# Four-pole switch-disconnector, 1000 A

**What and for whom**
- A fixed, four-pole air switch-disconnector, worked by hand, for builders of 690 V main switchboards.
- It switches load and isolates a section of the board. A breaker upstream clears faults, so buyers won't pay for a second one.

**Ratings (IEC 60947-3)**
- 690 V, 50 Hz, 1000 A
- Carries 65 kA for 1 s
- 12 kV impulse
- 10,000 operations

**Use**
- No auxiliary supply. At most 200 N on the hand and ten pulls before a closing.
- Contact speed must not depend on the operator.
- Opens at one touch, also straight after closing.
- The front shows whether the contacts are open and whether the switch can be closed. A close command does nothing until it can.
- Two changeover position signals, 250 V, 6 A, for wires up to 2.5 mm².
- A key lock and remote-release coils can be added later.

**Surroundings**
- Indoors, in a steel switchboard. Front IP20.
- Hot gas may leave upward only, away from the operator.

**Fit**
- At most 600 mm wide, 440 high and 425 deep, with terminals and the handle at rest.
- At most 65 kg, hoisted in by a yoke with two flat hooks.
- Four M10 bolts on the board's rails, 520 mm apart across and 109 fore and aft.
- Busbars: four to a row, 115 mm pitch, centred between the bolts. Rows are centred 82 and 182 mm above the rails. Bar ends are 80 wide to DIN 43673, with four 13.5 holes on a 40 mm square. The rearmost holes lie 88 mm behind the rear bolts.

**Business**
- 2000 a year. Works cost at most €1,300.
- We are a low-voltage switchgear works. Tools must pay back within five years, and assembly is by hand at benches.

---

## What 65 kA does to a pole

The first peak is 2.2 × 65 = 143 kA. Two rows of conductors 100 mm apart, facing each other over 127 mm, repel with 2·10⁻⁷ × 143,000² × 127/100 = 5.2 kN. The current in the moving contact adds to that, so I design the upper conductor's seat for 6.9 kN.

For one second, 65 kA in 400 mm² of copper braid is 162 A/mm², which heats it by roughly 200 K. Soft solder would melt, so every joint in the current path is brazed or bolted.

## The main choices

| Question | Taken | Rejected | Why it loses |
|---|---|---|---|
| Contact | eight sprung fingers a pole | one contact | Blow-off grows with current squared: about 95 N at each of eight tips (760 N in all), but 64 × 95 N = 6.1 kN at one |
| Place of mechanism | in front of the third pole | beside or under the poles | 58 mm of width and 42 of height are left; the mechanism's frame alone is 68 wide and its ratchet wheels 80 across |
| Closing energy | pumped into a spring | one throw of the handle | 50 J over 50° at 0.18 m is 320 N on average; the limit is 200 |
| Place of closing spring | under the third pole | in front of the casing | The spring pack is 149 long; with its 24 mm roller and the cover's skin, the depth becomes 441 mm; the limit is 425 |
| Frame | two moulded casings | steel frame and partitions | Neighbouring bars are 35 apart; a 3 mm earthed sheet leaves 16 each side, only 2 more than 12 kV needs, and the bars would still want insulating supports |

## Carrying current and taking the arc

Each finger has two 25 mm² braids: 1000 / (16 × 25) = 2.5 A/mm². The conductors are 80 × 20 and also draw heat into the busbars.

The two middle fingers of each pole have a tungsten-copper toe. It touches first and parts last, with 4 mm of wipe left when the main tips open. Closed, the toes stand 0.8 mm off, so the silver tips carry the current. Open, the gap is 25 mm at the worst main tip.

Above each pole, sixteen steel plates and a horn form sixteen gaps. The 976 V peak leaves 61 V for each. Gas leaves through staggered slots in the top.

## Fifty joules in seven pulls

The closing spring goes from 830 to 2690 N over 28.8 mm: 50 J. A cam lifts the drive lever 27° over 220° of its turn. Torque peaks near 0.7 of the lift: 2120 N × 0.062 m × 0.179 = 23.5 Nm, or 131 N at a grip 0.18 m from the axis.

The handle swings 50°, of which 14° is idle. The other 36° is two teeth of a 20-tooth wheel. Seven pulls give 252°, just past the cam's top at 249°, where a latch takes over.

The poles take only about 12 J, but most of it at the end of the stroke. I therefore size the spring on force there: an estimated 1.6 times the need before friction. Some 30 J is left over, and two oil dampers rated 20 J each take it.

If someone parted the frame plates with the spring charged, it would throw its plunger at him. A bolt from the spring's seat therefore runs into the hollow plunger, and its head catches the plunger 1 mm beyond the working stroke. It lies inside the spring, so the pack stays 149 long. Bolts beside the spring would have to hold the plunger by the 5 mm spring plate, which folds at 62 to 79 Nm; four with 4 mm waists would bend it with 129.

From full charge the bolt must take 55 J: 50 from the stroke and 5 from the spring's push after it. Its 5.5 mm waist yields at 23.8 × 355 = 8.4 kN, so it stretches 6.5 mm. That is 7% of its 92 mm; S355 bears about 20%. The waist gives first: the root of the bolt's M8 thread has 32.8 mm², and the plunger's wall 70 at its thinnest. A pack caught like that is scrapped, and a test from full charge must confirm the sum before release.

## Opening at any moment

The drive lever only pushes the toggle's knee; it isn't pinned to it. The toggle hangs on a latched trip lever. Freeing that latch collapses the toggle wherever the cam stands. The opening and contact springs are loaded by every closing, so opening needs no pumping. A third damper stops the pole shaft from bouncing.

Closed, the knee stands 2.5 mm past centre. Each pole's links then act on the shaft with a lever of 7.3 mm, though the lobe is 32 long, so a fault's push turns the shaft with less than a quarter of the torque that it could have.

The close button reaches its paddle only through the foot of a link hung from the ready flag. The foot drops between them when the contacts are open, the spring is charged and the opening latch is home.

## Casings that are also the frame

The casings part at the carriers' pivots, so each half forms half of their bearings. An unbroken tongue crosses the seam beside and under each pole. Steel side plates hold the feet and lifting holes.

## Pieces, materials, processes

The cost limit and the five-year payback divide the sheet parts. Arc plates (128,000 a year) and fingers (64,000) pay for dies. Mechanism plates, mostly 2000 to 4000 a year, are laser-cut without tools.

| Pieces | Material | Process | What it asks |
|---|---|---|---|
| Casings, chute covers, carriers, bearing caps | SMC | compression moulded | draft; hollow walls; rounded floors |
| Carrier legs, gas shields | BMC | compression moulded | draft |
| Covers, control plate, trays, buttons, flags | PC V0 | injection moulded | thin ribbed skins |
| Handle | PA6-GF30 | injection moulded | ribs on both sides of a web |
| Side plates; frame plates | S235, 3 mm; S355, 4 mm | laser-cut, bent, zinc plated | bend radius equal to thickness |
| Pole shaft and its arms | S355 | sawn, laser-cut, welded | a jig that pins the reamed eyes |
| Cam, ratchet wheels, pawls, latches, toggle links | 16MnCr5 | laser-cut, case-hardened; cam flank, teeth and latching faces milled | rounded inside corners |
| Conductors | copper ETP | sawn, drilled, silvered | stock section |
| Fingers | copper ETP; CuCr1Zr with toes | blanked | one 5 mm thickness |
| Contact tips | AgNi, AgSnO2, tungsten-copper | sintered, brazed | plain blocks |
| Arc plates, horns | DC01 | stamped, nickel plated | straight tabs for staking |
| Chute walls, baffles | GPO-3 laminate | routed | no charred edge that could track |
| Camshaft, latch shaft; toggle pins, rollers | 42CrMo4; 16MnCr5 | turned, ground | round steps, grooves for clips |
| Catch bolt of the closing spring | S355 | turned, zinc plated | a waist thinner than the thread |
| Springs | spring steel | coiled | hooked or closed ends |
| Terminal racks and blocks | PA6 V0 | injection moulded | sprung tabs that snap |

Bought: braids, dampers, needle bearings, bushes, microswitches, inserts and fasteners.

## Order of assembly

1. Braze tips and braids; build moving contacts, fixed contacts and chutes at the bench.
2. Squeeze the closing spring, screw in its catch bolt and hold the pack 2 mm shorter in a clamp. Stack the mechanism on its left plate, close it with the right, then remove the clamp.
3. Fit pole shaft, moving contacts and mechanism to the front casing; bolt on the rear casing with the fixed contacts.
4. Drop in the chutes; add side plates, earth leads, switches, handle and covers.

## Check against the brief

| Target | Verdict |
|---|---|
| 690 V, 1000 A | 2.5 A/mm²; heating and breaking to be tested |
| 65 kA, 1 s | stress in the upper conductor's moulded seat under 6.9 kN to be worked out; then to be tested |
| 12 kV | 25 mm open gap, 35 between terminals; to be tested |
| 10,000 operations | to be tested |
| 200 N | 131 N before friction; to be measured |
| Ten pulls | met: usually seven; nine if the cam doesn't coast at all after closing |
| Speed independent of hand; opens any time | springs drive both strokes; opening straight after closing to be tested |
| Indication; no closing unless ready | met at the front: the pole shaft drives the contact flag, and without the link's foot the close button's 8.5 mm stroke ends 0.3 short of the paddle (the gap's 0.5 of stray would turn the closing shaft by under 1° of the 20° it needs); missed for a closing coil added later, which would bypass the ready link: before one is offered it must be fed through a microswitch that the ready flag works |
| Two signals | changeover switches rated 10 A, 250 V; the push-in terminals to be tested |
| Lock and coils later | blank and empty trays provided; the lock still needs a linkage to the opening shaft, and a body that fits the 17 mm between cover and frame plate, only 9 at the plate's bent ear behind the lock's lower edge; coils to be tried; closing coil missed until it has its microswitch |
| IP20; gas upward | laid out so; to be tested |
| 600 × 440 × 425 mm | met: 542 × 398 × 383 |
| 65 kg, hoisted | estimated 56 kg, to be weighed; lifting holes provided |
| Bolts and busbars | met: bolts 520 × 109; 80 mm bar ends at 115 pitch, 82 and 182 above the rails, four 13.5 holes on a 40 square, the rearmost 245 − 157 = 88 behind the rear bolts |
| €1,300; tool payback | not costed: parts and tools must be priced before any tool is ordered; served by laser-cut plates, silver alloy only at the tips, and casings that replace a frame |
| Bench assembly | met: subassemblies built in jigs |

Weak spots:
- The springs alone press a tip with 73 N against 95 N of blow-off. The rest must come from the current loop, an estimated 150 N. This stays open until the type test; if a tip lifts, the contact springs must be stiffer and the closing spring sized again.
- The anchor links pass the drive cheeks by only 0.6 mm with all play taken up.

The gravest: a closing coil could fire before the switch is ready. The microswitch that prevents this still needs a place beside the ready flag, and it must be light enough for the ready spring, which pulls with only 0.8 to 1.4 N. The model lacks this microswitch, and until it is worked out no closing coil may be fitted.

design.py (build123d, millimetres) builds the pieces and their assembly, and ends with product, the parts list, where each made piece names the folder of its shop programs. Its other words: bodies: what moves as one, the first standing still; joins: how the copies of a body hold; joints: a tree, each at 0 in the pose drawn; stops: copies that meet at the end of a range; loops: pins that close a linkage; followers: pushed along until they touch; springs: their two ends; order: each copy with the way it comes from, and how far; show: about six seconds of the product at work; stands: false if it is held, hung or bolted down; mounted: what a wall, door or bench holds; slings: cloth or cord fast to two bodies; yearly: how many are made in a year; spec: the ratings, loads, sizes and flows of such a product; tools: tool points with their payload; harnesses: wires and cables with their ends, holds and runs, cut to length. Part 1 of 6:

FILE: design.py
"""Four-pole fixed air switch-disconnector, 1000 A, 690 V, with a hand-charged spring mechanism."""
import cmath
import math

from build123d import *


# A place in the side view is written y + z j. Angles run from +y toward +z, as a turn about +x does.
def polar(radius, degrees):
    return cmath.rect(radius, math.radians(degrees))


def angle(way):
    return math.degrees(cmath.phase(way))


def swung(place, pivot, degrees):
    return pivot + (place - pivot) * polar(1, degrees)


def meet(a, from_a, b, from_b, hand):
    """The pin of two links that start at a and b, left (1) or right (-1) of the line from a to b."""
    span = abs(b - a)
    return a + polar(from_a, angle(b - a) + hand * math.degrees(math.acos((from_a**2 + span**2 - from_b**2) / (2 * from_a * span))))


def turn(pivot, start, end):
    return angle((end - pivot) / (start - pivot))


# ---- Casing: its front face is y = 0, its middle x = 0
BOTH, DRAFT = (-1, 1), 0.5
SLOPE = math.tan(math.radians(DRAFT))
SHUT_OFF = 3  # draft of an edge along which the halves of a mould shut on each other
POLE_PITCH = 115
POLES = [(k - 1.5) * POLE_PITCH for k in range(4)]  # N, L1, L2, L3
MID = POLES[2]  # middle of the front cover and the mechanism
CASE_HALF, CASE_BOTTOM, CASE_TOP, CASE_BACK, CASE_DEPTH = 243, 3, 306, 172, 180
SEAM = 100  # between front and rear casing
WEB, SEAM_WEB, CORE_HALF, TONGUE, FLOOR_LAP = 14, 10, 6.5, 6, 3  # the walls between the poles are hollow
WALLS = [k * POLE_PITCH for k in range(-2, 3)]
HOLLOWS = [(9, 60), (66, 107), (113, 150), (156, 200), (206, 250), (255, 299)]  # from and to in z
BAY_HALF, BAY_BACK, BAY_FLOOR, BAY_TOP, TUNNEL_TOP = 45, 44, 8, 198, 60  # open to the mechanism
LOFT_FLOOR, LOFT_TOP, LOFT_BACK, CASE_RIB, BAY_RIBS = 211, 292, 20, 4, (63, 110)  # recess in front of each arc chute, ribs
LINK_WINDOW, LINK_SLOT, LINK_WEB = (135, 176), (3, 9.5), 47  # a slot for each link, from and to in z and across, and the back of the web between the two
ROOM_HALF, ROOM_FRONT, ROOM_BACK, ROOM_FLOOR = 41.5, 50, 164, 66  # pole chamber
WELL_HALF, WELL_FRONT, WELL_BACK, WELL_FLOOR = 44.5, 27, 158, 206  # takes the arc chute
SHELF_BACK, SHELF_Z, SHELF_T, SHELF_HALF, SHELF_RISE = 84, 194.5, 5, 26.5, 3.5  # keeps the arc's gas from the links
CASE_R, WELL_R = 2, 1.2  # round the floors of bays and chambers, and of the wells, which the chutes fill closely
CASE_BOLTS = [(x, z) for x in WALLS for z in (36, 120, 276)]
SIDE_RECESS, SIDE_RECESS_IN, SIDE_RECESS_BACK = (153, 200), 237, 60
SIDE_PAD_Z, SIDE_PAD_BACK = 108, 43
LID_SEAT, LID_THICK, LID_FRONT, LID_HALF, LID_CORNER = 298, 7.5, 4, 43, 16
LID_SCREWS, LID_GRIP = [(-15, 20), (15, 20), (-25, 165), (25, 165)], 5
VENT_PITCH, VENT_L, VENT_W, SIDE_VENT_Y, SIDE_VENT_L = 16, 52, 5, 84, 88
VENTS = [46 + VENT_PITCH * k for k in range(7)]
INSERT_D, INSERT_L, INSERT_HEAD, SMALL_INSERT_D, SMALL_INSERT_L = 8, 12, 10, 5.6, 8  # M6 and M4
SMALL_HOLE = SMALL_INSERT_L + 2
TAPPING_D, TAPPING_HOLE = 10, 9.4  # self-tapping M6 inserts, where a fault's force pulls on the screws
WASHER_T, CONICAL_T = 1.6, 1.5  # ISO 7089 and DIN 6796, for M6

# ---- Side plates
SIDE_T, SIDE_FRONT, SIDE_TOP, FOOT_OUT = 3, 30, 282, 271
FOOT_SLOTS, FOOT_SLOT_X, FOOT_SLOT_W, FOOT_SLOT_L = (48, 157), 260, 11, 24
SIDE_NOTCH, LIFTING_HOLE, SIDE_SLOT = 46, (68, 112, 183, 229), (117, 126, 243, 272)  # from and to in y, then in z
SIDE_TABS, SIDE_TAB_H, SIDE_TAB_Y, SIDE_TAB_L = (96.5, 218.5), 15, 21, 18
EARTH_SEAT, EARTH_RING, LOCK_WASHER_T, EARTH_U, EARTH_Z = 11, 0.8, 0.7, 61, 128.5  # ends of the leads that bond the mechanism to the side plates
EARTH_SLEEVE_D, EARTH_SLEEVE_L = 10, 12  # reaches through the casing, so that the earth screw clamps only metal
EARTH_GROOVE = 7.3  # the long left lead is pressed into it, and the covers shut it in
SIDE_SCREWS, SIDE_SCREW_Y = (20, 260), 171
SIDE_HOLES = [(133, 153), (76, 151), (133, 106)]  # tapped M6: earth lead and interlock kit
SIDE_POCKET_D, SIDE_POCKET = 8, 8  # room in the casing behind each, for a screw up to M6 x 12
HOOK_POCKET = (74, 106, 221, 246)  # behind the crown of the lifting hole, for the flat hook of a lifting yoke
SIDE_LABEL, SERIAL_LABEL = 137 + 205j, 80 + 204j  # the second is on the casing, behind the lifting hole

# ---- Front cover and what it carries
FACE, SKIN, COVER_DRAFT = -115, 3, 1
COVER_RIB, COVER_RIB_H, COVER_RIBS_X, COVER_RIBS_Z, SNAP_LEG, ROOT_R = 1.6, 8, (-84, 183), (45, 290), 9, 0.8
SNAP_ROOM, WALL_R = 0.25, 1.2  # behind a barb that has clicked in; inside corners between walls
COVER_HALF, COVER_BOTTOM, COVER_TOP, COVER_RISE = 163.5, 4, 350, 6
COVER_SCREWS = [(MID + s * 176.5, z) for s in BOTH for z in (55, 259)]
HEADED_INSERTS = CASE_BOLTS + COVER_SCREWS
STRIP_LEFT, STRIP_T, STRIP_ENDS, STRIP_WAIST, STRIP_RIB, RIGHT_FLANGE = MID + COVER_HALF + 2.8, 8, (4, 302), 136, 100, (8, 298)
BLISTER_Z, BLISTER_R = 152, 18
LIMITER_D = 9  # brass sleeves take the cover screws' force, under which the flanges would creep
NAME_Z, NAME_W, NAME_H = 312, 173, 33
BLANK_X, BLANK_Z, BLANK_W, BLANK_H, BLANK_PEGS = -39.5, 166.5, 52, 188, 201
WARNING_Z, BLANK_BEADS, PIN_HOLE = 177, 206, (-1.5, 244)
RATING_X, RATING_Z, RATING_W, RATING_H = 183.5, 122.5, 49, 187
LOCK_X, LOCK_Z, LOCK_D = 24.5, 258, 38
COUNTER_X, COUNTER_Z, COUNTER_W, COUNTER_H = 81.5, 23.5, 25, 13
SLOT_X, SLOT_W, SLOT_BOTTOM, SLOT_STEP, SLOT_TOP, SLOT_LIP, SLOT_BACK = 136.5, 20, 19, 150, 271.5, -101, -79
DISH_Z, DISH_D, DISH_DEPTH = 246, 48, 15
HANDLE_FRONT = [(-117 + 270j, 3), (-117 + 263j, 3), (-111 + 253j, 9), (-118 + 243j, 4), (-117 + 180j, 500), (-108 + 105j, 400), (-98 + 54j, 30), (-91 + 24j, 4)]  # corners and radii
HANDLE_BACK = [(-22 + 36j, 28), (-22 + 96j, 28), (-74 + 116j, 25), (-84 + 155j, 100), (-98 + 240j, 40), (-98 + 270j, 3)]
PANEL_Z, PANEL_W, PANEL_H, PANEL_FACE = 186, 102, 88, -111.8
PANEL_SCREWS, PANEL_SEAT = [(u, z) for u in (-17, 17) for z in (126, 246)], -103
BUTTON_U, BUTTON_Z, BUTTON_D, BUTTON_TRAVEL, BUTTON_FLOOR = 25, 166, 28, 8.5, -98
HEM_D, HEM_TOP = BUTTON_D - 1, BUTTON_TRAVEL + 1.5  # the foot of a button's skirt is set back, so that its gate's scar clears the well
WINDOW_Z = 207
GUARD_U, GUARD_BACK, GUARD_T = 44, -34, 2.5  # shelf of the control plate under the auxiliary switches
SEAL_HOLES = [(s * u, z) for s in BOTH for u, z in ((34, 192), (35, 186.5))] + [(0, 160), (0, 151)]  # for a lockable button cover
WING_LEFT, WING_RIGHT, WING_TOP, WING_DEPTH = -222, -109, 304, 45  # cover of the neutral pole
WING_RIBS, FLANGE, SHAFT_GAP = (60, 120, 240), (40, 275), 12
WING_SCREWS = [(-143, 20), (-118, 288)]

# ---- Secondary terminals
TOP = 398
RACK_W, RACK_FLOOR, RACK_ROOF, RACK_BACK, RACK_GRID, RACK_BARB, RACK_FRONT = 149, 355, 388, -3, -12, -20, -28
RACKS = [MID - RACK_W / 2, MID + RACK_W / 2]
RACK_GAP, RACK_GAP_FRONT = RACK_W + 2, RACK_FRONT - 0.5  # their opening in the front cover: half its width at the rim, and its end
WAY_PITCH, WAY_FRONT = 7.2, -38
GRID_ROWS = [RACK_FLOOR + 4 + 7.5 * row for row in range(4)]
WAYS = [(k - 9) * WAY_PITCH for k in range(19)]
BLOCKS = [RACKS[1] + way for way in WAYS[3:6]]
# Each push-in terminal is a brass clamp and a stainless leaf, whose tongue wedges the wire under the clamp's bar
CLAMPS = [-26 + 371j, -17.5 + 385j]  # where each tongue meets its bar; the places below are measured from there
CLAMP_T, CLAMP_FRONT, CLAMP_BACK, CLAMP_W, CLAMP_LEAD = 0.8, -4, 3.4, 4.6, 1
LEAF_T, LEAF_R, LEAF_TONGUE, LEAF_LEAN, LEAF_SET = 0.4, 1.6, 10.5, 40, 3  # 9 N on a wire of 0.75 mm2, 13 N on one of 2.5 mm2; 0.65 % strain on its stop
LEAF_LOOP, LEAF_STOP = polar(LEAF_TONGUE, 180 + LEAF_LEAN) + polar(LEAF_R + LEAF_T, LEAF_LEAN - 90), -0.5 - 4.15j
CLAMP_HEEL = LEAF_LOOP.imag - LEAF_R - LEAF_T
ENTRY_D, RELEASE_HOLE = 3.4, (-7.1, -4.3)  # a screwdriver in the release hole lands on the tongue, and opens it to its stop
MARKER_Z, MARKER_H = 359.5, 4  # a shallow seat for each block's number tag
WAY_HALF, WAY_LID, WAY_FLOOR, WAY_PEGS = WAY_PITCH / 2 - 0.05, 0.8, 2.1, [-34.5 + 357.7j, -19.9 + 366j]
WAY_CORES = [(-32.4, -27.7, 356.2, 359.3), (-22.3, -19.2, 356.2, 358.7)]
RACK_SCREW, RACK_PEG, RACK_FIX_Z = 56, -56, 393.5
BRACKET_SCREWS = [(x, 292) for x in WALLS[2:4]]
TRAYS, TRAY_Z, TRAY_SCREW, TRAY_HALF, TRAY_DEPTH = [POLES[1] - 4, POLES[3] + 4], 224, 24, 38, 72
TRAY_SLIDE, TRAY_FLOOR, TRAY_RIM, TRAY_CATCH, TRAY_WALL, RAIL_T, RAIL_HOOK = (8, 31), 12, 27, 48, 2.5, 3, 26  # above TRAY_Z
TRAY_SLOTS = [(-63, 12, 10), (-46, 12, 3), (-12, 10, 3)]  # y, width and length; a coil's rod goes down through the first
TRAY_BAY, TRAY_TAB, TRAY_NOSE, TRAY_NOTCH = 18, -8.2, 4, 0.8  # middle of a bay; back of the thumb tab, clear in front of the hooks

# ---- A pole, closed
BAR_W, BAR_T, BAR_END = 80, 20, 265
BAR_HOLE, BAR_HOLES = 13.5, [(-20, 20), (20, 20), (20, 60), (-20, 60)]  # DIN 43673: across, and back from the end
UPPER_BAR, LOWER_BAR = 138 + 182j, 132 + 82j  # middles of the inner ends
BLOCK_W, BLOCK_L, BLOCK_T, STACK_SCREW, STACK_Y, REAR_SCREW = 60, 25, 15, 9, 151.5, 22
SHIELD_SCREW, SHIELD_Y, SHIELD_T, SHIELD_FRONT, SHIELD_THREAD, BLOCK_THREAD = 26, 148, 3, 133, 7, 18
BAR_PLAY, BAR_LEDGE, BAR_LEDGE_IN, BAR_GUIDE_START = 0.3, 7, 35, 4  # channels in the rear casing take the short-circuit force off the screws
BAR_BUTTRESS, BAR_PROPS, BAR_PROP_W = 26, (-35, -10, 10, 35), 6  # under the upper conductor's inner end, and ribs that bear on each conductor behind the wall
ARCING_FACE, ARCING_T, ARCING_W, TOE_Z, TOE_LIFT = 136, 10, 20, 211, 0.8  # the toes lift off once their fingers' main tips have seated
CARRIER_PIVOT, CARRIER_PIN, FINGER_PIN = 100 + 80j, 84 + 157.5j, 120 + 150j
CARRIER_HALF, CARRIER_FRONT, CARRIER_LEDGE, CARRIER_TOP, LEG_T = 31, 94, 108.5, 191, 8.5
CARRIER_BACK, CARRIER_BOTTOM, CARRIER_POCKETS = 113, 130, (134, 168)
LEG_SCREWS, LEG_SEAT = [101 + 138j, 101 + 162j], 4.5
FINGER_T, FINGER_PITCH, FINGER_BACK, FINGER_HEAD, TIP_T, TIP_H = 5, 7.6, -3, 46, 3, 8
FINGER_ROCK, ARCING_ROCK = 7, 9.5  # the toes have 4 mm of wipe left when the main tips part
FINGERS = [(k - 3.5) * FINGER_PITCH for k in range(8)]
ARCING_TIP = complex(ARCING_FACE - TOE_LIFT - TIP_T, TOE_Z)
MAIN_FINGERS, ARCING_FINGERS = FINGERS[:3] + FINGERS[5:], FINGERS[3:5]
ROCKS = {u: ARCING_ROCK if u in ARCING_FINGERS else FINGER_ROCK for u in FINGERS}
FINGER_TAIL, FINGER_HUB, FINGER_PIN_L, STUB_D, GUIDE_Y = -2 - 26j, 22, 72, 16, 106
SPACER_D, SPACER_T, LEG_BOSS = 23, FINGER_PITCH - FINGER_T, 1.5  # fingers and spacers float on their pin, and share 0.8 of play between the legs' bosses
LEG_KEY, LEG_KEY_W, LEG_KEY_H, LEG_KEY_L = 102.5 + 150j, 5.5, 12, 4
BRAID_W, BRAID_T, BRAID_FOOT, TANG_T, TANG_L = 7, 13, 5, 6, 8  # a finger's two braids fill 55 % of this room, and lap both sides of its tang
VISOR_Y, VISOR_HALF, COMB_ROOT, COMB_TIP, COMB_T, COMB_EAR = 87, 40, 115, 130, 1.5, 12
CONTACT_SPRINGS, CONTACT_SPRING_L = (175, 184), 20
CHUTE_HALF, CHUTE_FRONT, CHUTE_BACK, CHUTE_TOP, CHUTE_WALL_T = 41, 27.5, 157.5, 291, 2
CHUTE_BOTTOM = WELL_FLOOR + (SEAM - CHUTE_FRONT) * SLOPE
SPLITTERS = [(90 + 6.4 * k + 255j, -0.6 * k) for k in range(-8, 9)]  # middle and lean; the first is the arc horn
SPLITTER_T, SPLITTER_H, SPLITTER_TABS, SPLITTER_TAB, STAKE_W, STAKE_H = 2, 62, (-18, 18), 8, 11, 0.6
TAB_SLOT_W, TAB_SLOT_L, ROUTED_R, BAFFLE_T = 2.2, 9, 0.8, 3

# ---- Pole shaft
SHAFT, SHAFT_D, SHAFT_SEAT, SHAFT_HALF, SHAFT_END_PLAY, POLE_SWING = 178j, 20, 20.3, 217, 1.2, 55
LOBE, LOBE_T, POLE_LINK, LINK_T, PIN_D, PLAY = 32, 8, 55, 4, 8, 0.2
RUN, TIGHT, PRESS = 0.05, 0.04, 0.03  # a running shaft is under size, a pressed one over; holes for dowels and needle cups are under size
QUENCH_R = 0.5  # in the inside corners of hardened pieces
PIN_HEAD_D, PIN_HEAD_H, CLIP_END = 10, 2.4, [(6, 0.75), (PIN_D - RUN, 1.75)]  # groove and collar for an E-clip DIN 6799 6
ANCHOR_T, KNEE_ROLLER_T = 3, 5.5  # with all play taken up one way, the anchor links still pass 0.6 inside the drive cheeks
LINK_GRIP, ANCHOR_GRIP = LOBE_T + 2 * LINK_T + 3 * PLAY, LOBE_T + 2 * (LINK_T + ANCHOR_T) + 3 * PLAY
KNEE_GRIP = ANCHOR_GRIP + 2 * KNEE_ROLLER_T + PLAY
LOBE_CLOSED = meet(SHAFT, LOBE, CARRIER_PIN, POLE_LINK, -1)
LOBE_OPEN = swung(LOBE_CLOSED, SHAFT, -POLE_SWING)
CARRIER_PIN_OPEN = meet(CARRIER_PIVOT, abs(CARRIER_PIN - CARRIER_PIVOT), LOBE_OPEN, POLE_LINK, -1)
CARRIER_SWING = turn(CARRIER_PIVOT, CARRIER_PIN, CARRIER_PIN_OPEN)
FINGER_PIN_OPEN = swung(FINGER_PIN, CARRIER_PIVOT, CARRIER_SWING)
BUFFER_D, BUFFER_H, BUFFER_STEM, LOBE_TAIL_R = 13, 12, 8, 7  # the open shaft rests on three polyurethane buffers
LOBE_TAIL = SHAFT - BUFFER_H - LOBE_TAIL_R + 27j
PLAIN_POLES = [x for x in POLES if x != MID]
CAPS, CAP_SCREW, CAP_W, CAP_T = (-206, -94, 206), 20, 18, 30  # a fault's 4.3 kN bends the crown to 42 MPa at most
SPRING_ARM_PIN, OPENING_POST = SHAFT + polar(32, 150), -21 + 300j
FLAG_ARM, FLAG_ARM_OPEN, SWITCH_ARM_OPEN = 21, 120, 115

# ---- Mechanism; u is measured from MID
FRAME_IN, FRAME_T, FRAME_FRONT = 30, 4, -95
FRAME_OUT = FRAME_IN + FRAME_T
FRAME_FLANGES, FRAME_FLANGE_U, FRAME_SCREWS, FRAME_SCREW_U = [(120, 161), (228, 256)], 69, (127, 153, 242), 46
PIN_PORT, SPANNER_ROOM = PIN_HEAD_D + 1, 15  # a hole in each plate in line with the crank's pin; room round the dampers' nuts
LEVER_T, SPINDLE_D, SPINDLE_END, HUB_D, HUB_HALF, TRIP_SEAT = 5, 12, 13, 18, FRAME_IN - PLAY, 16
POST_D, POST_NECK, POST_GROOVE, POST_HOLE, POST_COLLAR = 10, 6, 30.5, 8.2, 20
RIVET_D, STUD_COLLAR_D, STUD_COLLAR_L = 9.6, 14, 1.9  # the countersinks into which the studs are staked, and the studs' collars
BUSH_D, BUSH_L, NEEDLE_D, STUD_END = 18, 11, 16, 10  # composite bush 16 x 18, drawn cup HK1210
CAM_AXIS, LEVER_PIVOT, TRIP_PIVOT, SPRING_ANCHOR = -58 + 68j, 24 + 94j, -33 + 169.5j, 153 + 34j
SEAT_PINS = 12
SPINDLES = [LEVER_PIVOT, TRIP_PIVOT, *[SPRING_ANCHOR + s * SEAT_PINS * 1j for s in BOTH], -33 + 19j, -80 + 253j]
# Toggle: closed, its knee stands 2.5 mm past centre, against the trip lever's boss
ANCHOR_LINK, CRANK_LINK, TOGGLE_R, CRANK = 28, 48, 8, 28
TRIP_ARM, TRIP_BOSS, TRIP_RIM, TRIP_NOSE = 38, 12.5, 46, 190
ANCHOR_SET = TRIP_PIVOT + polar(TRIP_ARM, 227)
KNEE_CLOSED = meet(ANCHOR_SET, ANCHOR_LINK, TRIP_PIVOT, TRIP_BOSS + TOGGLE_R, -1)
CRANK_CLOSED = meet(SHAFT, CRANK, KNEE_CLOSED, CRANK_LINK, 1)
CRANK_OPEN = swung(CRANK_CLOSED, SHAFT, -POLE_SWING)
KNEE_FOLDED = meet(ANCHOR_SET, ANCHOR_LINK, CRANK_OPEN, CRANK_LINK, -1)
NOSE, NOSE_R, CHEEK_R = LEVER_PIVOT + polar(72.5, 151), 12, 15
KNEE = meet(CRANK_OPEN, CRANK_LINK, LEVER_PIVOT, abs(NOSE - LEVER_PIVOT) + NOSE_R + TOGGLE_R, -1)  # tripped, it lies beyond the drive lever's nose
ANCHOR = meet(TRIP_PIVOT, TRIP_ARM, KNEE, ANCHOR_LINK, -1)
TRIP_SWING = turn(TRIP_PIVOT, ANCHOR, ANCHOR_SET)
TRIP_OVERRUN, TRIP_BUFFER_D, TRIP_BUFFER_ARM = 3, 18, 33  # flung open, the trip lever meets a buffer before its rim can leave the latch
TRIP_STOP = TRIP_PIVOT + (TRIP_BUFFER_ARM - TRIP_BUFFER_D / 2 * 1j) * polar(1, TRIP_NOSE - TRIP_SWING - TRIP_OVERRUN)
# Cam: from CAM_RISE it lifts the drive lever up to CAM_TOP and falls a little, so that the spring urges it on to the latch at CAM_HELD with four times the friction.
# Flung on by closing, it coasts along a dwell from CAM_FOOT to CAM_RISE, so that the lever is home and the toggle past centre before the flank comes round
CAMSHAFT_D, CAMSHAFT_FLATS, CAM_T, CAM_BASE, CAM_POCKET_R = 16, 13, 12, 14, 12.5
CAM_FOOT, CAM_RISE, CAM_TOP, CAM_HELD, CAM_TIP, CAM_TIP_R, CAM_FALL = -63, 29, 249, 254, 265, 1.5, 1 / 30
SLEEVE_D, SLEEVE_BORE = 22, 16.25
KEY_W, KEY_FLOOR, KEY_TOP, KEY_TURN = 5, 5, 10.3, 120  # DIN 6885 A 5 x 5
TOOLING_D, CAM_TOOLING, WHEEL_TOOLING, LATCH_TOOLING = 6.6, [polar(30, 85), polar(22, 155)], [polar(20, 120), polar(20, 300)], -2 + 26j  # holes that the mill's fixtures hold by
ROLLER_R, LEVER_SWING = 12, 27
STOP_RING_D, STOP_RING_L, CAM_RELIEF = 29.8, 10, 0.4  # the cheeks land on two rings so many degrees before the roller would meet the cam
ROLLER = meet(LEVER_PIVOT, 71, CAM_AXIS, CAM_BASE + ROLLER_R, 1)
SPRING_STUD = LEVER_PIVOT + polar(62, 250)
PLUNGER, PLUNGER_HEAD, SEAT_HEAD = complex(SPRING_STUD.real + ROLLER_R, SPRING_ANCHOR.imag), 15, 14
PLUNGER_D, PLUNGER_STEM, PLUNGER_NOSE, SPRING_D = 16, 75, 24, 48
SEAT_W, SEAT_T, GUIDE_D, GUIDE_L, GUIDE_SPIGOT, GUIDE_SINK = 45, 25, 32, 75, 22, 6
# A bolt from the seat catches the hollow plunger if the frame is opened under charge; its waist then stretches 6.5 mm. At full charge its head still lies 1.2 behind the plunger's face
CATCH_D, CATCH_WAIST, CATCH_HEAD, CATCH_HEAD_H, CATCH_SINK, CATCH_GAP = 8, 5.5, 11, 8, 30, 1
CHEEK_IN, STOP_RING_U = LOBE_T / 2 + 2 * LINK_T + 3 * PLAY, FRAME_OUT - BUSH_L - PLAY - STOP_RING_L
STUD_STEPS = [(STUD_END + TIGHT, LEVER_T), (SPINDLE_D, 2 * CHEEK_IN), (STUD_END + TIGHT, LEVER_T)]
# Two oil dampers take the 30 J that closing leaves over, in the drive lever's last 11 degrees; their force dies with its speed, so they never stall it.
# Each is screwed in until 1 mm of its stroke is spare, and locked
DAMPER_D, DAMPER_L, DAMPER_STROKE, DAMPER_SPARE, DAMPER_NOSE, DAMPER_U, STRIKER_D, STRIKER_L = 14, 69, 12.5, 1, 8, 25.5, 9.8, 11.5
DAMPER = complex(SPRING_STUD.real - STRIKER_D / 2 - DAMPER_NOSE - DAMPER_SPARE, SPRING_ANCHOR.imag)
DAMPER_BOSS, DAMPER_BOSS_D, DAMPER_BOSS_L, DAMPER_NUT_H = complex(-44, DAMPER.imag), 20, 18, 6
# A third brakes the pole shaft: it takes the 10 J of opening in the last 13 degrees, so that the contacts don't bounce back
BRAKE_X, BRAKE_ARM, BRAKE_HUB, BRAKE_NOSE_R = MID - FRAME_OUT - 14, polar(56, 150), 14, 7
BRAKE = SHAFT + BRAKE_ARM - 3 + (BRAKE_NOSE_R + DAMPER_NOSE + DAMPER_SPARE) * 1j
BRAKE_BLOCK, BRAKE_BLOCK_W = complex(BRAKE.real, 254), 25
# Ratchet: two teeth a stroke; seven strokes, or one less if the cam has coasted far
TEETH, TOOTH_ROOT, TOOTH_TIP, TOOTH_LAND, PAWL_TIP, HANDLE_SWING = 20, 36, 40, 8.5, 84, 50
LOST_MOTION, FALL_BACK = 14, 4  # the cam falls back on the holding pawl by less than the handle's lost motion, so that both pawls drop in
GULLET_R, CREST_R, PAWL_NOSE_R = 1.3, 0.4, 1.5
PAWL_PIVOT, PAWL_EAR, PAWL_LIFT = CAM_AXIS + polar(50, 50), CAM_AXIS + polar(63, 50), -6.9
PAWL_NOSE, PAWL_KNUCKLE = CAM_AXIS + (TOOTH_ROOT + PAWL_NOSE_R * (1 - 1j)) * polar(1, PAWL_TIP), CAM_AXIS + polar(46, PAWL_TIP - 9)
HOLDING_U, HOLDING_T, RATCHET_U, ROOT_U, HANDLE_W = -41.5, 4.8, 47, 54, 17
WHEEL_SEATS = [(HOLDING_U + HOLDING_T, HOLDING_U - 2.8), (RATCHET_U, ROOT_U - PLAY)]  # the camshaft's flats, from their shoulders outward
HANDLE_SCREWS, HANDLE_WALL, HANDLE_CORNER, HANDLE_RIBS = [polar(22, 20), polar(22, 200)], 3.5, 1.2, (90, 126, 162, 198, 234)
HANDLE_STOP, HANDLE_HOOK, HANDLE_POST = CAM_AXIS + polar(46, 345), CAM_AXIS + polar(36, 120), -19 + 140j
STOP_COLLAR_L, BUFFER_COLLAR_L = RATCHET_U - FRAME_OUT - 1, POST_GROOVE - 5.7
HANDLE_STAND, HANDLE_THREAD = SLOT_X - HANDLE_W / 2 - MID - ROOT_U - LEVER_T, 12
# Latches: each rests on a half-moon of its release shaft; they and all pivots are greased
RELEASE_D, CLOSE_ARM, OPEN_ARM, MOON_DIP = 10, 40, 54.5, 20
CLOSE_TIP, OPEN_TIP = CLOSE_ARM - PLAY, OPEN_ARM - PLAY
RELEASE_OFFSET, PADDLE, PADDLE_EAR, RELEASE_SWING = 20, polar(22.5, 100), 16, 24
CLOSE_SHAFT, OPEN_SHAFT = -87 + (BUTTON_Z - RELEASE_OFFSET) * 1j, -87 + (BUTTON_Z + RELEASE_OFFSET) * 1j
BUTTON_TIP = (OPEN_SHAFT + PADDLE).real - 3.1  # latched, the opening shaft rests with its paddle on the open button
OPEN_PIVOT = OPEN_SHAFT - OPEN_ARM * 1j
LATCH_LEAD = math.degrees(math.asin((RELEASE_D / 2 + 0.02) / OPEN_TIP))
TOE_R, LATCH_EDGE = 4, 0.3
OPEN_TOE = TRIP_PIVOT + (45 - (TOE_R + 0.02) * 1j) * polar(1, TRIP_NOSE)
LATCH_SWING = turn(OPEN_PIVOT, OPEN_TOE, meet(OPEN_PIVOT, abs(OPEN_TOE - OPEN_PIVOT), TRIP_PIVOT, TRIP_RIM + TOE_R + 0.02, 1))
MOON_HELD = MOON_DIP - math.degrees(math.acos(OPEN_TIP / OPEN_ARM))  # the tripped latch holds its half-moon turned
CLOSE_PIVOT, CLOSE_TOE, CLOSE_BLADE, CLOSE_REST = CLOSE_SHAFT + polar(CLOSE_ARM, -48), CAM_AXIS + polar(30.5, 135), 146.5, 0.7
CLOSE_EAR, CLOSE_STOP = CLOSE_PIVOT + polar(16, 5), CLOSE_PIVOT + (22 + 7j) * polar(1, CLOSE_BLADE + CLOSE_REST)
STOP_PIN = swung(meet(CAM_AXIS, 26, CLOSE_TOE, TOE_R + PIN_D / 2 + 0.02, -1), CAM_AXIS, -CAM_HELD)
EAR_R, PEG_D, PEG_NECK, PEG_END, SHORT_PEG, PAWL_SPRING_L, LATCH_SPRING_L = 3.5, 3, 1.5, 2.5, 12, 27, 34
LONG_PEG_D, LONG_NECK, LONG_PEG = 4, 2.4, 20
DOWEL_D, CROSS_PIN_D, CROSS_PIN_L = 4, 2, 16
DOWEL_HOLE = DOWEL_D - PRESS
PADDLE_TAIL = polar(21, -20)  # the release spring holds the close paddle's tail on a pin of the right frame plate
REST_PIN = CLOSE_SHAFT + (18 + (EAR_R + DOWEL_D / 2 + 0.02) * 1j) * polar(1, angle(PADDLE_TAIL))
PAWL_HOOK = swung(PAWL_EAR, PAWL_PIVOT, PAWL_LIFT)
PAWL_PEG, HOLDING_PEG = (hook + polar(PAWL_SPRING_L, 142) for hook in (PAWL_HOOK, PAWL_EAR))
CLOSE_HOOK = swung(CLOSE_EAR, CLOSE_PIVOT, CLOSE_REST)
CLOSE_PEG = CLOSE_HOOK + polar(LATCH_SPRING_L, 100)
# Opening latch and trip lever each have a reset spring to the left frame plate, away from the toggle's path
LATCH_NECK, LATCH_PEG, TRIP_PEG, RESET_U, RESET_SPRING_L = -82.5 + 173j, OPEN_PIVOT + polar(18, -20), TRIP_PIVOT + polar(14.5, 50), -16, 71
RESET_PEGS = [swung(LATCH_PEG, OPEN_PIVOT, LATCH_SWING), swung(TRIP_PEG, TRIP_PIVOT, -TRIP_SWING)]
RESET_POSTS = [peg + polar(RESET_SPRING_L, way) for peg, way in zip(RESET_PEGS, (-104, 105))]
PADDLE_U, SENSOR_U, RELEASE_CLIPS = 25.7, 12, [-FRAME_IN + 0.1, FRAME_IN - 1.1]
COIL_U = [TRAYS[0] + s * TRAY_BAY - MID for s in BOTH]  # the release shafts reach under the left tray: a coil in either bay opens, or one in the inner bay closes
OPEN_ARMS, CLOSE_ARMS = [-PADDLE_U, SENSOR_U, *COIL_U], [PADDLE_U, -PADDLE_U, COIL_U[1]]
OPEN_MOON, CLOSE_MOON = (-4, 4, -90 - MOON_DIP), (FRAME_OUT + 1, FRAME_OUT + 9, angle(CLOSE_PIVOT - CLOSE_SHAFT) + MOON_DIP)  # from and to in u, and the way the flat faces
# Flags and auxiliary switches
FLAG_LEVER_U, FLAG_PIN_U, FLAG_WEB, FLAG_WEBS = 17.8, 20, 3, {"contact": -24.5, "ready": 0, "spring": 25.5}
FLAG_AXIS, FLAG_R, FLAG_SWING, FLAG_UP = -62 + 212j, 46, 21, 154
FLAG_CLIP_U = FRAME_OUT + 2 * PLAY  # the flag shaft's clips stay clear of the widest frame
FLAG_STUD, FLAG_LINK, FLAG_LINK_T, FLAG_STUD_D = LEVER_PIVOT + polar(19, 215), 146, 2, 6  # a link from the drive lever works the spring flag both ways
FLAG_CRANK, FLAG_LINK_U = meet(FLAG_AXIS, 24, FLAG_STUD, FLAG_LINK, -1), FLAG_WEBS["spring"] - FLAG_WEB / 2 - PLAY - FLAG_LINK_T
EYE_D, STUD_GRIP, FLAG_GRIP = 4, FLAG_LINK_T + 2 * PLAY, FLAG_LINK_T + FLAG_WEB + 2 * PLAY
EYE_CLIP_END = [(3.2, 0.7), (EYE_D - RUN, 1.2)]  # groove and collar for an E-clip DIN 6799 3.2
FLAG_PIN = SHAFT + polar(FLAG_ARM, FLAG_ARM_OPEN)
# Ready to close: the close button reaches its paddle only through the foot of a link that hangs from the ready flag
READY_PIN, READY_EYE, READY_U, READY_T, READY_PILOT = FLAG_AXIS + polar(28, 180 - FLAG_SWING / 2), 6, 16.3, 3, 11.5
READY_RISE = 4  # flung up by closing, the flag lands with its tail on the trip buffer
READY_TAIL = polar(16, angle(TRIP_STOP - FLAG_AXIS) + math.degrees(math.asin((TRIP_BUFFER_D / 2 + EAR_R) / abs(TRIP_STOP - FLAG_AXIS))) + READY_RISE)
READY_FOOT_W, READY_PLAY = 7.2, (1, 0.6)  # to the button and to the paddle; the gap between these strays by 0.5
READY_FOOT, READY_FOOT_Z, READY_FOOT_U = [BUTTON_TIP + READY_PLAY[0] + y for y in (0, READY_FOOT_W)], (172.7, 178.2), 28.5  # from and to in y, and in z when lifted
READY_HOOK, READY_POST, READY_EAR_T = -78.5 + 171j, -76 + 108j, 2  # a light spring draws link and flag down
CLOSE_PADDLE = [CLOSE_SHAFT + 9.5 + 13.5j, complex(READY_FOOT[1] + READY_PLAY[1] + 3, BUTTON_Z + 1.5)]  # crooked, so that only its tip meets the foot
SENSOR, SENSOR_RIB = polar(25, 46), 3.4  # an arm of the opening shaft, which lifts the flag by a rib until the latch is home and the open button let go
SWITCH_L, SWITCH_H, SWITCH_T, SWITCH_STAND = 27.8, 15.9, 10.3, 10
SWITCH = SHAFT + polar(FLAG_ARM, SWITCH_ARM_OPEN + POLE_SWING) - 11.5 - 12j
SWITCH_SCREWS = [SWITCH + s * (5.15 - 11.1j) for s in BOTH]
TIES = [-26 + 250j, -26 + 300j]
SWITCH_HINGE = SWITCH + 8.2 - 11.5j
SWITCH_LEVER = 35  # the pin lands on the levers' faces 6 mm inside their tips, and slides toward their hinges


# ---------------------------------------------------------------- Sketches and features that many pieces share
def xy(place):
    return (place.real, place.imag)


def xyz(x, place):
    return [x, place.real, place.imag]


def profile(*corners):
    """A face with straight sides. A corner is a place, or (place, radius)."""
    corners = [c if isinstance(c, tuple) else (c, 0) for c in corners]
    runs = []
    for k, (place, radius) in enumerate(corners):
        back, on = (corners[i % len(corners)][0] - place for i in (k - 1, k + 1))
        back, on = back / abs(back), on / abs(on)
        half = abs(cmath.phase(on / back)) / 2
        reach = radius / math.tan(half)
        crown = place + polar(radius / math.sin(half) - radius, angle(back + on))
        runs.append((place + back * reach, crown, place + on * reach))
    return closed(runs)


def hull(*rounds):
    """A face whose sides are tangent to the rounds (place, radius), which are listed counter-clockwise."""
    normals = [angle(b - a) - math.degrees(math.acos((ra - rb) / abs(b - a))) for (a, ra), (b, rb) in zip(rounds, rounds[1:] + rounds[:1])]
    runs = []
    for k, (place, radius) in enumerate(rounds):
        start, wrap = normals[k - 1], (normals[k] - normals[k - 1]) % 360
        runs.append([place + polar(radius, start + wrap * part) for part in (0, 0.5, 1)])
    return closed(runs)


def sector(inner, outer, start, end):
    turns = (start, (start + end) / 2, end)
    return closed([[polar(outer, a) for a in turns], [polar(inner, a) for a in turns[::-1]]])


def closed(runs):
    """A face from arcs (start, crown, end) and the lines between them; an arc of no length is a sharp corner."""
    edges = []
    for (start, crown, end), following in zip(runs, runs[1:] + runs[:1]):
        if abs(end - start) > 1e-6:
            edges.append(Edge.make_three_point_arc(xy(start), xy(crown), xy(end)))
        if abs(following[0] - end) > 1e-6:
            edges.append(Edge.make_line(xy(end), xy(following[0])))
    face = Face(Wire(edges))
    return face if face.normal_at().Z > 0 else -face


def bent(middle, thick, radius):
    """The section of a bent sheet, from the corners of its middle line and the inner radius."""
    ways = [(b - a) / abs(b - a) for a, b in zip(middle, middle[1:])]
    sides = []
    for hand in (1, -1):
        side = [middle[0] + hand * 0.5j * thick * ways[0]]
        for corner, before, after in zip(middle[1:], ways, ways[1:]):
            bend = cmath.phase(after / before)
            shift = hand * 1j * polar(thick / 2 / math.cos(bend / 2), angle(before + after))
            side.append((corner + shift, radius if bend * hand > 0 else radius + thick))
        sides.append(side + [middle[-1] + hand * 0.5j * thick * ways[-1]])
    return profile(*sides[0], *sides[1][::-1])


def rect(a0, a1, b0, b1, radius=0):
    return profile(*[(complex(a, b), radius) for a, b in ((a0, b0), (a1, b0), (a1, b1), (a0, b1))])


def field(a, b, wide, high, radius=0):
    return rect(a - wide / 2, a + wide / 2, b - high / 2, b + high / 2, radius)


def disc(a, b, diameter):
    return Face(Wire.make_circle(diameter / 2, Plane((a, b, 0))))


def eased(faces, root, edge=None):
    """One face from several, with its sharp corners rounded: the inner ones by root, the outer ones by edge."""
    face = (faces[0].fuse(*faces[1:]) if faces[1:] else faces[0]).face()
    for radius, outer in ((edge or root, True), (root, False)):
        ways = [(corner, [(side % end) * (1 - 2 * end) for side in face.edges() for end in (0, 1) if (side @ end - Vector(corner)).length < 1e-4]) for corner in face.vertices()]
        face = face.fillet_2d(radius, [corner for corner, (a, b) in ways if a.cross(b).length > 0.02 and face.is_inside(Vector(corner) + (a + b).normalized() / 20) == outer])
    return face


def edges_at(builder, axis, level):
    return builder.edges().filter_by_position(axis, level - 0.01, level + 0.01)


def edges_near(builder, *points):
    """The edges whose middles lie nearest to these points."""
    return [min(builder.edges(), key=lambda edge: (edge @ 0.5 - Vector(point)).length) for point in points]


def prisms(faces, plane, amount, draft, mode):
    placed = [plane * face for face in (faces if isinstance(faces, list) else [faces])]
    extrude([face if amount > 0 else -face for face in placed], abs(amount), taper=draft, mode=mode)


def along_x(faces, start, end, draft=0, mode=Mode.ADD):
    """Extrudes faces of the side view (y, z) in the open BuildPart. With draft they narrow toward the end."""
    prisms(faces, Plane.YZ.offset(start), end - start, draft, mode)


def along_y(faces, start, end, draft=0, mode=Mode.ADD):
    """The same for faces of the front view (x, z)."""
    prisms(faces, Plane.XZ.offset(-start), start - end, draft, mode)


def along_z(faces, start, end, draft=0, mode=Mode.ADD):
    """The same for faces of the plan (x, y)."""
    prisms(faces, Plane.XY.offset(start), end - start, draft, mode)


CUT = Mode.SUBTRACT


def pockets(faces, mouth, floor, radius=CASE_R, ribs=(), crest=0):
    """Cuts drafted pockets along y, rounded at their floors and at the roots of their ribs, which rise to the crest."""
    with BuildPart(mode=Mode.PRIVATE) as cores:
        along_y(faces, mouth, floor, DRAFT)
        if ribs:
            along_y(ribs, floor, crest, 1, CUT)
        fillet(edges_at(cores, Axis.Y, floor), radius)
    add(cores.part, mode=CUT)


def cross_holes(holes, start=-100, end=100):
    """Holes (place, diameter) along x."""
    along_x([disc(*xy(place), diameter) for place, diameter in holes], start, end, mode=CUT)


def countersink(place, x, way):
    """For a stud's staked end, from the face at x toward +x (1) or -x (-1)."""
    along_x(disc(*xy(place), RIVET_D), x, x + way, 45, CUT)


def flat(faces, thick, holes):
    """A piece of plate in the side view, from x = 0."""
    with BuildPart() as plate:
        along_x(faces, 0, thick)
        cross_holes(holes)
    return plate.part


def turned(*steps, bore=0, start=0, edge=0, relief=0):
    """A round piece along z from its steps (diameter, length). Edge breaks both ends; relief is the radius of a groove at the first shoulder, in which a grinding wheel runs out."""
    outline, z = [], start
    for diameter, length in steps:
        outline += [complex(diameter / 2, z), complex(diameter / 2, z + length)]
        z += length
    if relief:
        root = outline[2]
        outline[2:3] = [(root - relief, relief), (root - relief + 2j * relief, relief), root + 2j * relief]
    if edge:
        outline = [outline[0] - edge, outline[0] + edge * 1j, *outline[1:-1], outline[-1] - edge * 1j, outline[-1] - edge]
    with BuildPart() as piece:
        revolve(Plane.XZ * profile(complex(bore / 2, start), *outline, complex(bore / 2, z)), Axis.Z)
    return piece.part


def mirrored(piece):
    with BuildPart() as other:
        mirror(piece, Plane.YZ)
    return other.part


def label(wide, high, radius, thick):
    with BuildPart() as film:
        along_z(field(0, 0, wide, high, radius), 0, thick)
    return film.part


# ---------------------------------------------------------------- Casing, drawn along y
def lid_outline(x, play=0):
    half, front = LID_HALF + play, LID_FRONT - play
    return profile(*[complex(x + s * u, y) for s in (1, -1) for u, y in ((half - LID_CORNER, front), (half, front + LID_CORNER), (half, CASE_BACK + play))[::s]])


def casing_outline():
    return profile(complex(-CASE_HALF, CASE_BOTTOM), complex(CASE_HALF, CASE_BOTTOM), (complex(CASE_HALF, CASE_TOP), 5), (complex(-CASE_HALF, CASE_TOP), 5))


def across(places, half, low, high, radius=3):
    """The same room in each pole or wall, in the front view."""
    return [rect(x - half, x + half, low, high, radius) for x in places]


def chute_wells():
    return across(POLES, WELL_HALF, WELL_FLOOR, CASE_TOP + 5, CASE_R)


def seats_at_seam(lid_screws):
    """Each casing has half of the carriers' bearings, and half of the chute covers' seats with their inserts."""
    for x in POLES:
        cross_holes([(CARRIER_PIVOT, STUB_D)], x - ROOM_HALF - 6, x + ROOM_HALF + 6)
    along_z([lid_outline(x, 0.4) for x in POLES], CASE_TOP, LID_SEAT, 1, CUT)
    along_z([disc(x + u, y, SMALL_INSERT_D) for x in POLES for u, y in lid_screws], LID_SEAT, LID_SEAT - SMALL_HOLE, mode=CUT)


def seam_tongue(play):
    """Runs up every wall and along under the floors, unbroken round each pole."""
    walls = across(WALLS, CORE_HALF - play, HOLLOWS[0][0] + play, HOLLOWS[-1][1] - play)
    return (rect(WALLS[0], WALLS[-1], TUNNEL_TOP + play, TUNNEL_TOP + FLOOR_LAP - play) + walls).face()


def side_pockets(holes, hook_end):
    """Room behind both side plates for the tips of screws, and from the seam to hook_end for a lifting hook."""
    for s in BOTH:
        along_x([disc(*hole, SIDE_POCKET_D) for hole in holes], s * CASE_HALF, s * (CASE_HALF - SIDE_POCKET), DRAFT, CUT)
        along_y(rect(*sorted((s * (WALLS[-1] + CORE_HALF - (hook_end < SEAM)), s * (CASE_HALF + 5))), *HOOK_POCKET[2:]), SEAM, hook_end, DRAFT, CUT)


def lid_lugs(lid_screws):
    return across([x + u for x in POLES for u, _ in lid_screws], 6, LID_SEAT - SMALL_HOLE - 3, LID_SEAT - 1)


def gas_shelf(x):
    """Lies close over a carrier, and rises at both sides to pass its legs."""
    half = [(SHELF_HALF, SHELF_Z, 2), (SHELF_HALF + SHELF_RISE, SHELF_Z + SHELF_RISE, 2), (ROOM_HALF + 1, SHELF_Z + SHELF_RISE, 0)]
    underside = [(complex(x + s * u, z), radius) for s in BOTH for u, z, radius in half[::s]]
    return profile(*underside, *[(place + SHELF_T * 1j, radius) for place, radius in underside[::-1]])


def make_front_casing():
    # the end walls' hollows step inward where they pass the side recesses
    hollows = [rect(*sorted(math.copysign(u, x) for u in (abs(x) - CORE_HALF, SIDE_RECESS_IN - 4)), *zs, 3) if beside_recess(x, zs) else rect(x - CORE_HALF, x + CORE_HALF, *zs, 3)
               for x in WALLS for zs in HOLLOWS]
    pedestals = [(x, math.copysign(1, x), min(POLES, key=lambda pole: abs(pole - x))) for x in CAPS]
    bay_ribs = [field(x, z, 2 * BAY_HALF + 2, CASE_RIB) for x in PLAIN_POLES for z in BAY_RIBS] + across(PLAIN_POLES, CASE_RIB / 2, BAY_FLOOR - 1, BAY_RIBS[-1], 0)
    loft_ribs = [field(x, TRAY_Z + TRAY_SLIDE[1], 2 * BAY_HALF + 2, CASE_RIB) for x in POLES] + across(POLES, CASE_RIB / 2, LOFT_FLOOR - 1, LOFT_TOP + 1, 0)
    with BuildPart() as casing:
        along_y(casing_outline(), 0, SEAM, DRAFT)
        # from the seam: pole chambers, chute wells, hollow walls and the rooms under the poles
        pockets(across(POLES, ROOM_HALF, ROOM_FLOOR, WELL_FLOOR + 10) + across(PLAIN_POLES, BAY_HALF, BAY_FLOOR + 1, TUNNEL_TOP), SEAM, ROOM_FRONT)
        pockets(chute_wells(), SEAM, WELL_FRONT, WELL_R)
        along_y(hollows, SEAM, WEB, DRAFT, CUT)
        along_y(seam_tongue(-0.1), SEAM, SEAM - TONGUE - 0.3, DRAFT, CUT)
        along_y([gas_shelf(x) for x in POLES], ROOM_FRONT, SHELF_BACK, DRAFT)
        # from the front: ribbed bays and lofts, the closing spring's tunnel, slots for the links
        pockets(across(POLES, BAY_HALF, BAY_FLOOR, BAY_TOP), 0, BAY_BACK, ribs=bay_ribs, crest=LOFT_BACK)
        along_y(across([MID], BAY_HALF, BAY_FLOOR, TUNNEL_TOP), 0, SEAM, DRAFT, CUT)
        pockets(across(POLES, BAY_HALF, LOFT_FLOOR, LOFT_TOP), 0, LOFT_BACK, ribs=loft_ribs)
        along_y([rect(*sorted(x + s * u for u in LINK_SLOT), *LINK_WINDOW, 1.5) for x in POLES for s in BOTH], BAY_BACK, LINK_WEB, DRAFT, CUT)
        along_y(across(POLES, LINK_SLOT[1] + 1, LINK_WINDOW[0] - 1, LINK_WINDOW[1] + 1, 2), ROOM_FRONT, LINK_WEB, DRAFT, CUT)
        # pedestals of the pole shaft, hollow from the pole chambers
        along_y([field(x + s * 2, SHAFT.imag - 2, 24, 56, 2) for x, s, _ in pedestals], BAY_BACK, 0, DRAFT)
        along_y([rect(*sorted((x - s * 3, pole + s * (ROOM_HALF - 1))), HOLLOWS[3][0], SHELF_Z + 2, 2) for x, s, pole in pedestals], ROOM_FRONT + CASE_R, WEB + 2, DRAFT, CUT)
        cross_holes([(SHAFT, SHAFT_SEAT)], -SHAFT_HALF - SHAFT_END_PLAY / 2, SHAFT_HALF + SHAFT_END_PLAY / 2)
        # a niche for the hub of the damper arm, and a thicker web behind it
        along_y(across([WALLS[2]], CORE_HALF + 1, HOLLOWS[3][0] - 1, HOLLOWS[3][1] + 1), WEB, WEB + 6, DRAFT)
        along_y(field(BRAKE_X + 1, SHAFT.imag, LOBE_T + 6, 2 * BRAKE_HUB + 3, 2), 0, BRAKE_HUB + 1.5, DRAFT, CUT)
        # pads under the mechanism's flanges, and bosses for tray rails, chute covers and side cover
        for (low, high), floor in zip(FRAME_FLANGES, (BAY_BACK, LOFT_BACK)):
            along_y([rect(*sorted(MID + s * u for u in (FRAME_OUT + 3, BAY_HALF + 4)), low - 2, high + 1, 3) for s in BOTH], floor, 0, DRAFT)
        along_y([disc(x, z, 12) for x, z in tray_screws()] + lid_lugs(LID_SCREWS[:2]), LOFT_BACK, 0, DRAFT)
        along_y(across([WING_SCREWS[0][0]], 6, BAY_FLOOR - 4, WING_SCREWS[0][1] + 6, 4), BAY_BACK, 0, DRAFT)
        seats_at_seam(LID_SCREWS[:2])
        side_pockets([hole for hole in SIDE_HOLES if hole[0] < SEAM], HOOK_POCKET[0])
        # each end: a recess for an interlock drive, a pad under it, and pockets through which the side plate's tabs enter the hollow wall
        for s in BOTH:
            with BuildPart(mode=CUT) as recess:
                along_x(rect(-5, SIDE_RECESS_BACK, *SIDE_RECESS), s * CASE_HALF, s * SIDE_RECESS_IN, 1)
                fillet(edges_at(recess, Axis.X, s * SIDE_RECESS_IN), CASE_R)
            along_y(rect(*sorted((s * (CASE_HALF - 4), s * (CASE_HALF + SIDE_T))), SIDE_PAD_Z, SIDE_RECESS[0] - 1, 1), 0, SIDE_PAD_BACK, DRAFT)
            for front, depth in ((10, 4), (SIDE_TAB_Y - 0.1, 10)):
                along_x([rect(front, SIDE_FRONT, z - SIDE_TAB_H / 2 - 0.3, z + SIDE_TAB_H / 2 + 0.3) for z in SIDE_TABS], s * CASE_HALF, s * (CASE_HALF - depth), DRAFT, CUT)
        # channels that take the earth leads across the walls, and at each end a boss on which the tab lies
        along_y([field(x, SIDE_TABS[0], 2 * CORE_HALF + 2, SIDE_TAB_H - 0.4) for x in WALLS[::4]], WEB, SIDE_TAB_Y, DRAFT)
        along_y([field(x, SIDE_TABS[0], 38, 17, 6) for x in (WALLS[0] + 11.5, WALLS[-1] - 11.5)], 0, EARTH_SEAT, DRAFT, CUT)
        along_y(field(WALLS[1], SIDE_TABS[0], 38, EARTH_GROOVE), 0, EARTH_GROOVE + 1, DRAFT, CUT)
        along_y([disc(x, SIDE_TABS[0], EARTH_SLEEVE_D + 0.6) for x in WALLS[::4]], EARTH_SEAT, SIDE_TAB_Y, DRAFT, CUT)
        # seats of inserts and buffers, and room for the bonding screws' tips
        along_y([disc(MID + s * EARTH_U, EARTH_Z, 7) for s in BOTH], 0, 2.5, mode=CUT)
        along_y([disc(x, z, INSERT_HEAD + 0.4) for x, z in HEADED_INSERTS], 0, 1, mode=CUT)
        along_y([disc(x, z, INSERT_D) for x, z in HEADED_INSERTS], 0, WEB, mode=CUT)
        along_y([disc(x, z, TAPPING_HOLE) for x, z in frame_screws() + cap_screws()], 0, INSERT_L + 1, mode=CUT)
        along_y([disc(x, z, SMALL_INSERT_D) for x, z in small_screws()] + [disc(x, LOBE_TAIL.imag, 6) for x in PLAIN_POLES], 0, SMALL_HOLE, mode=CUT)
    return casing.part


def beside_recess(x, hollow):
    return abs(x) == WALLS[-1] and SIDE_RECESS[0] < hollow[0] < SIDE_RECESS[1]

def frame_screws():
    return [(MID + s * FRAME_SCREW_U, z) for s in BOTH for z in FRAME_SCREWS]


def cap_screws():
    return [(x, SHAFT.imag + s * CAP_SCREW) for x in CAPS for s in BOTH]


def tray_screws():
    return [(x + s * TRAY_SCREW, TRAY_Z) for x in TRAYS for s in BOTH]


def small_screws():
    return WING_SCREWS + BRACKET_SCREWS + tray_screws()


def bar_guides(bar, below):
    """A channel for each edge of a conductor, whose lower ledge reaches so far below it."""
    low, high, edge = bar.imag - BAR_T / 2 - BAR_PLAY, bar.imag + BAR_T / 2 + BAR_PLAY, BAR_W / 2 + BAR_PLAY
    wall, bottom, top = ROOM_HALF + 1, low - below, high + BAR_LEDGE
    channel = [(wall, bottom, 0), (wall, top, 0), (BAR_LEDGE_IN, top, 2), (BAR_LEDGE_IN, high, 0), (edge, high, 0.5), (edge, low, 0.5), (BAR_LEDGE_IN, low, 0), (BAR_LEDGE_IN, bottom, 0)]
    return [profile(*[(complex(x + s * u, z), radius) for u, z, radius in channel]) for x in POLES for s in BOTH]
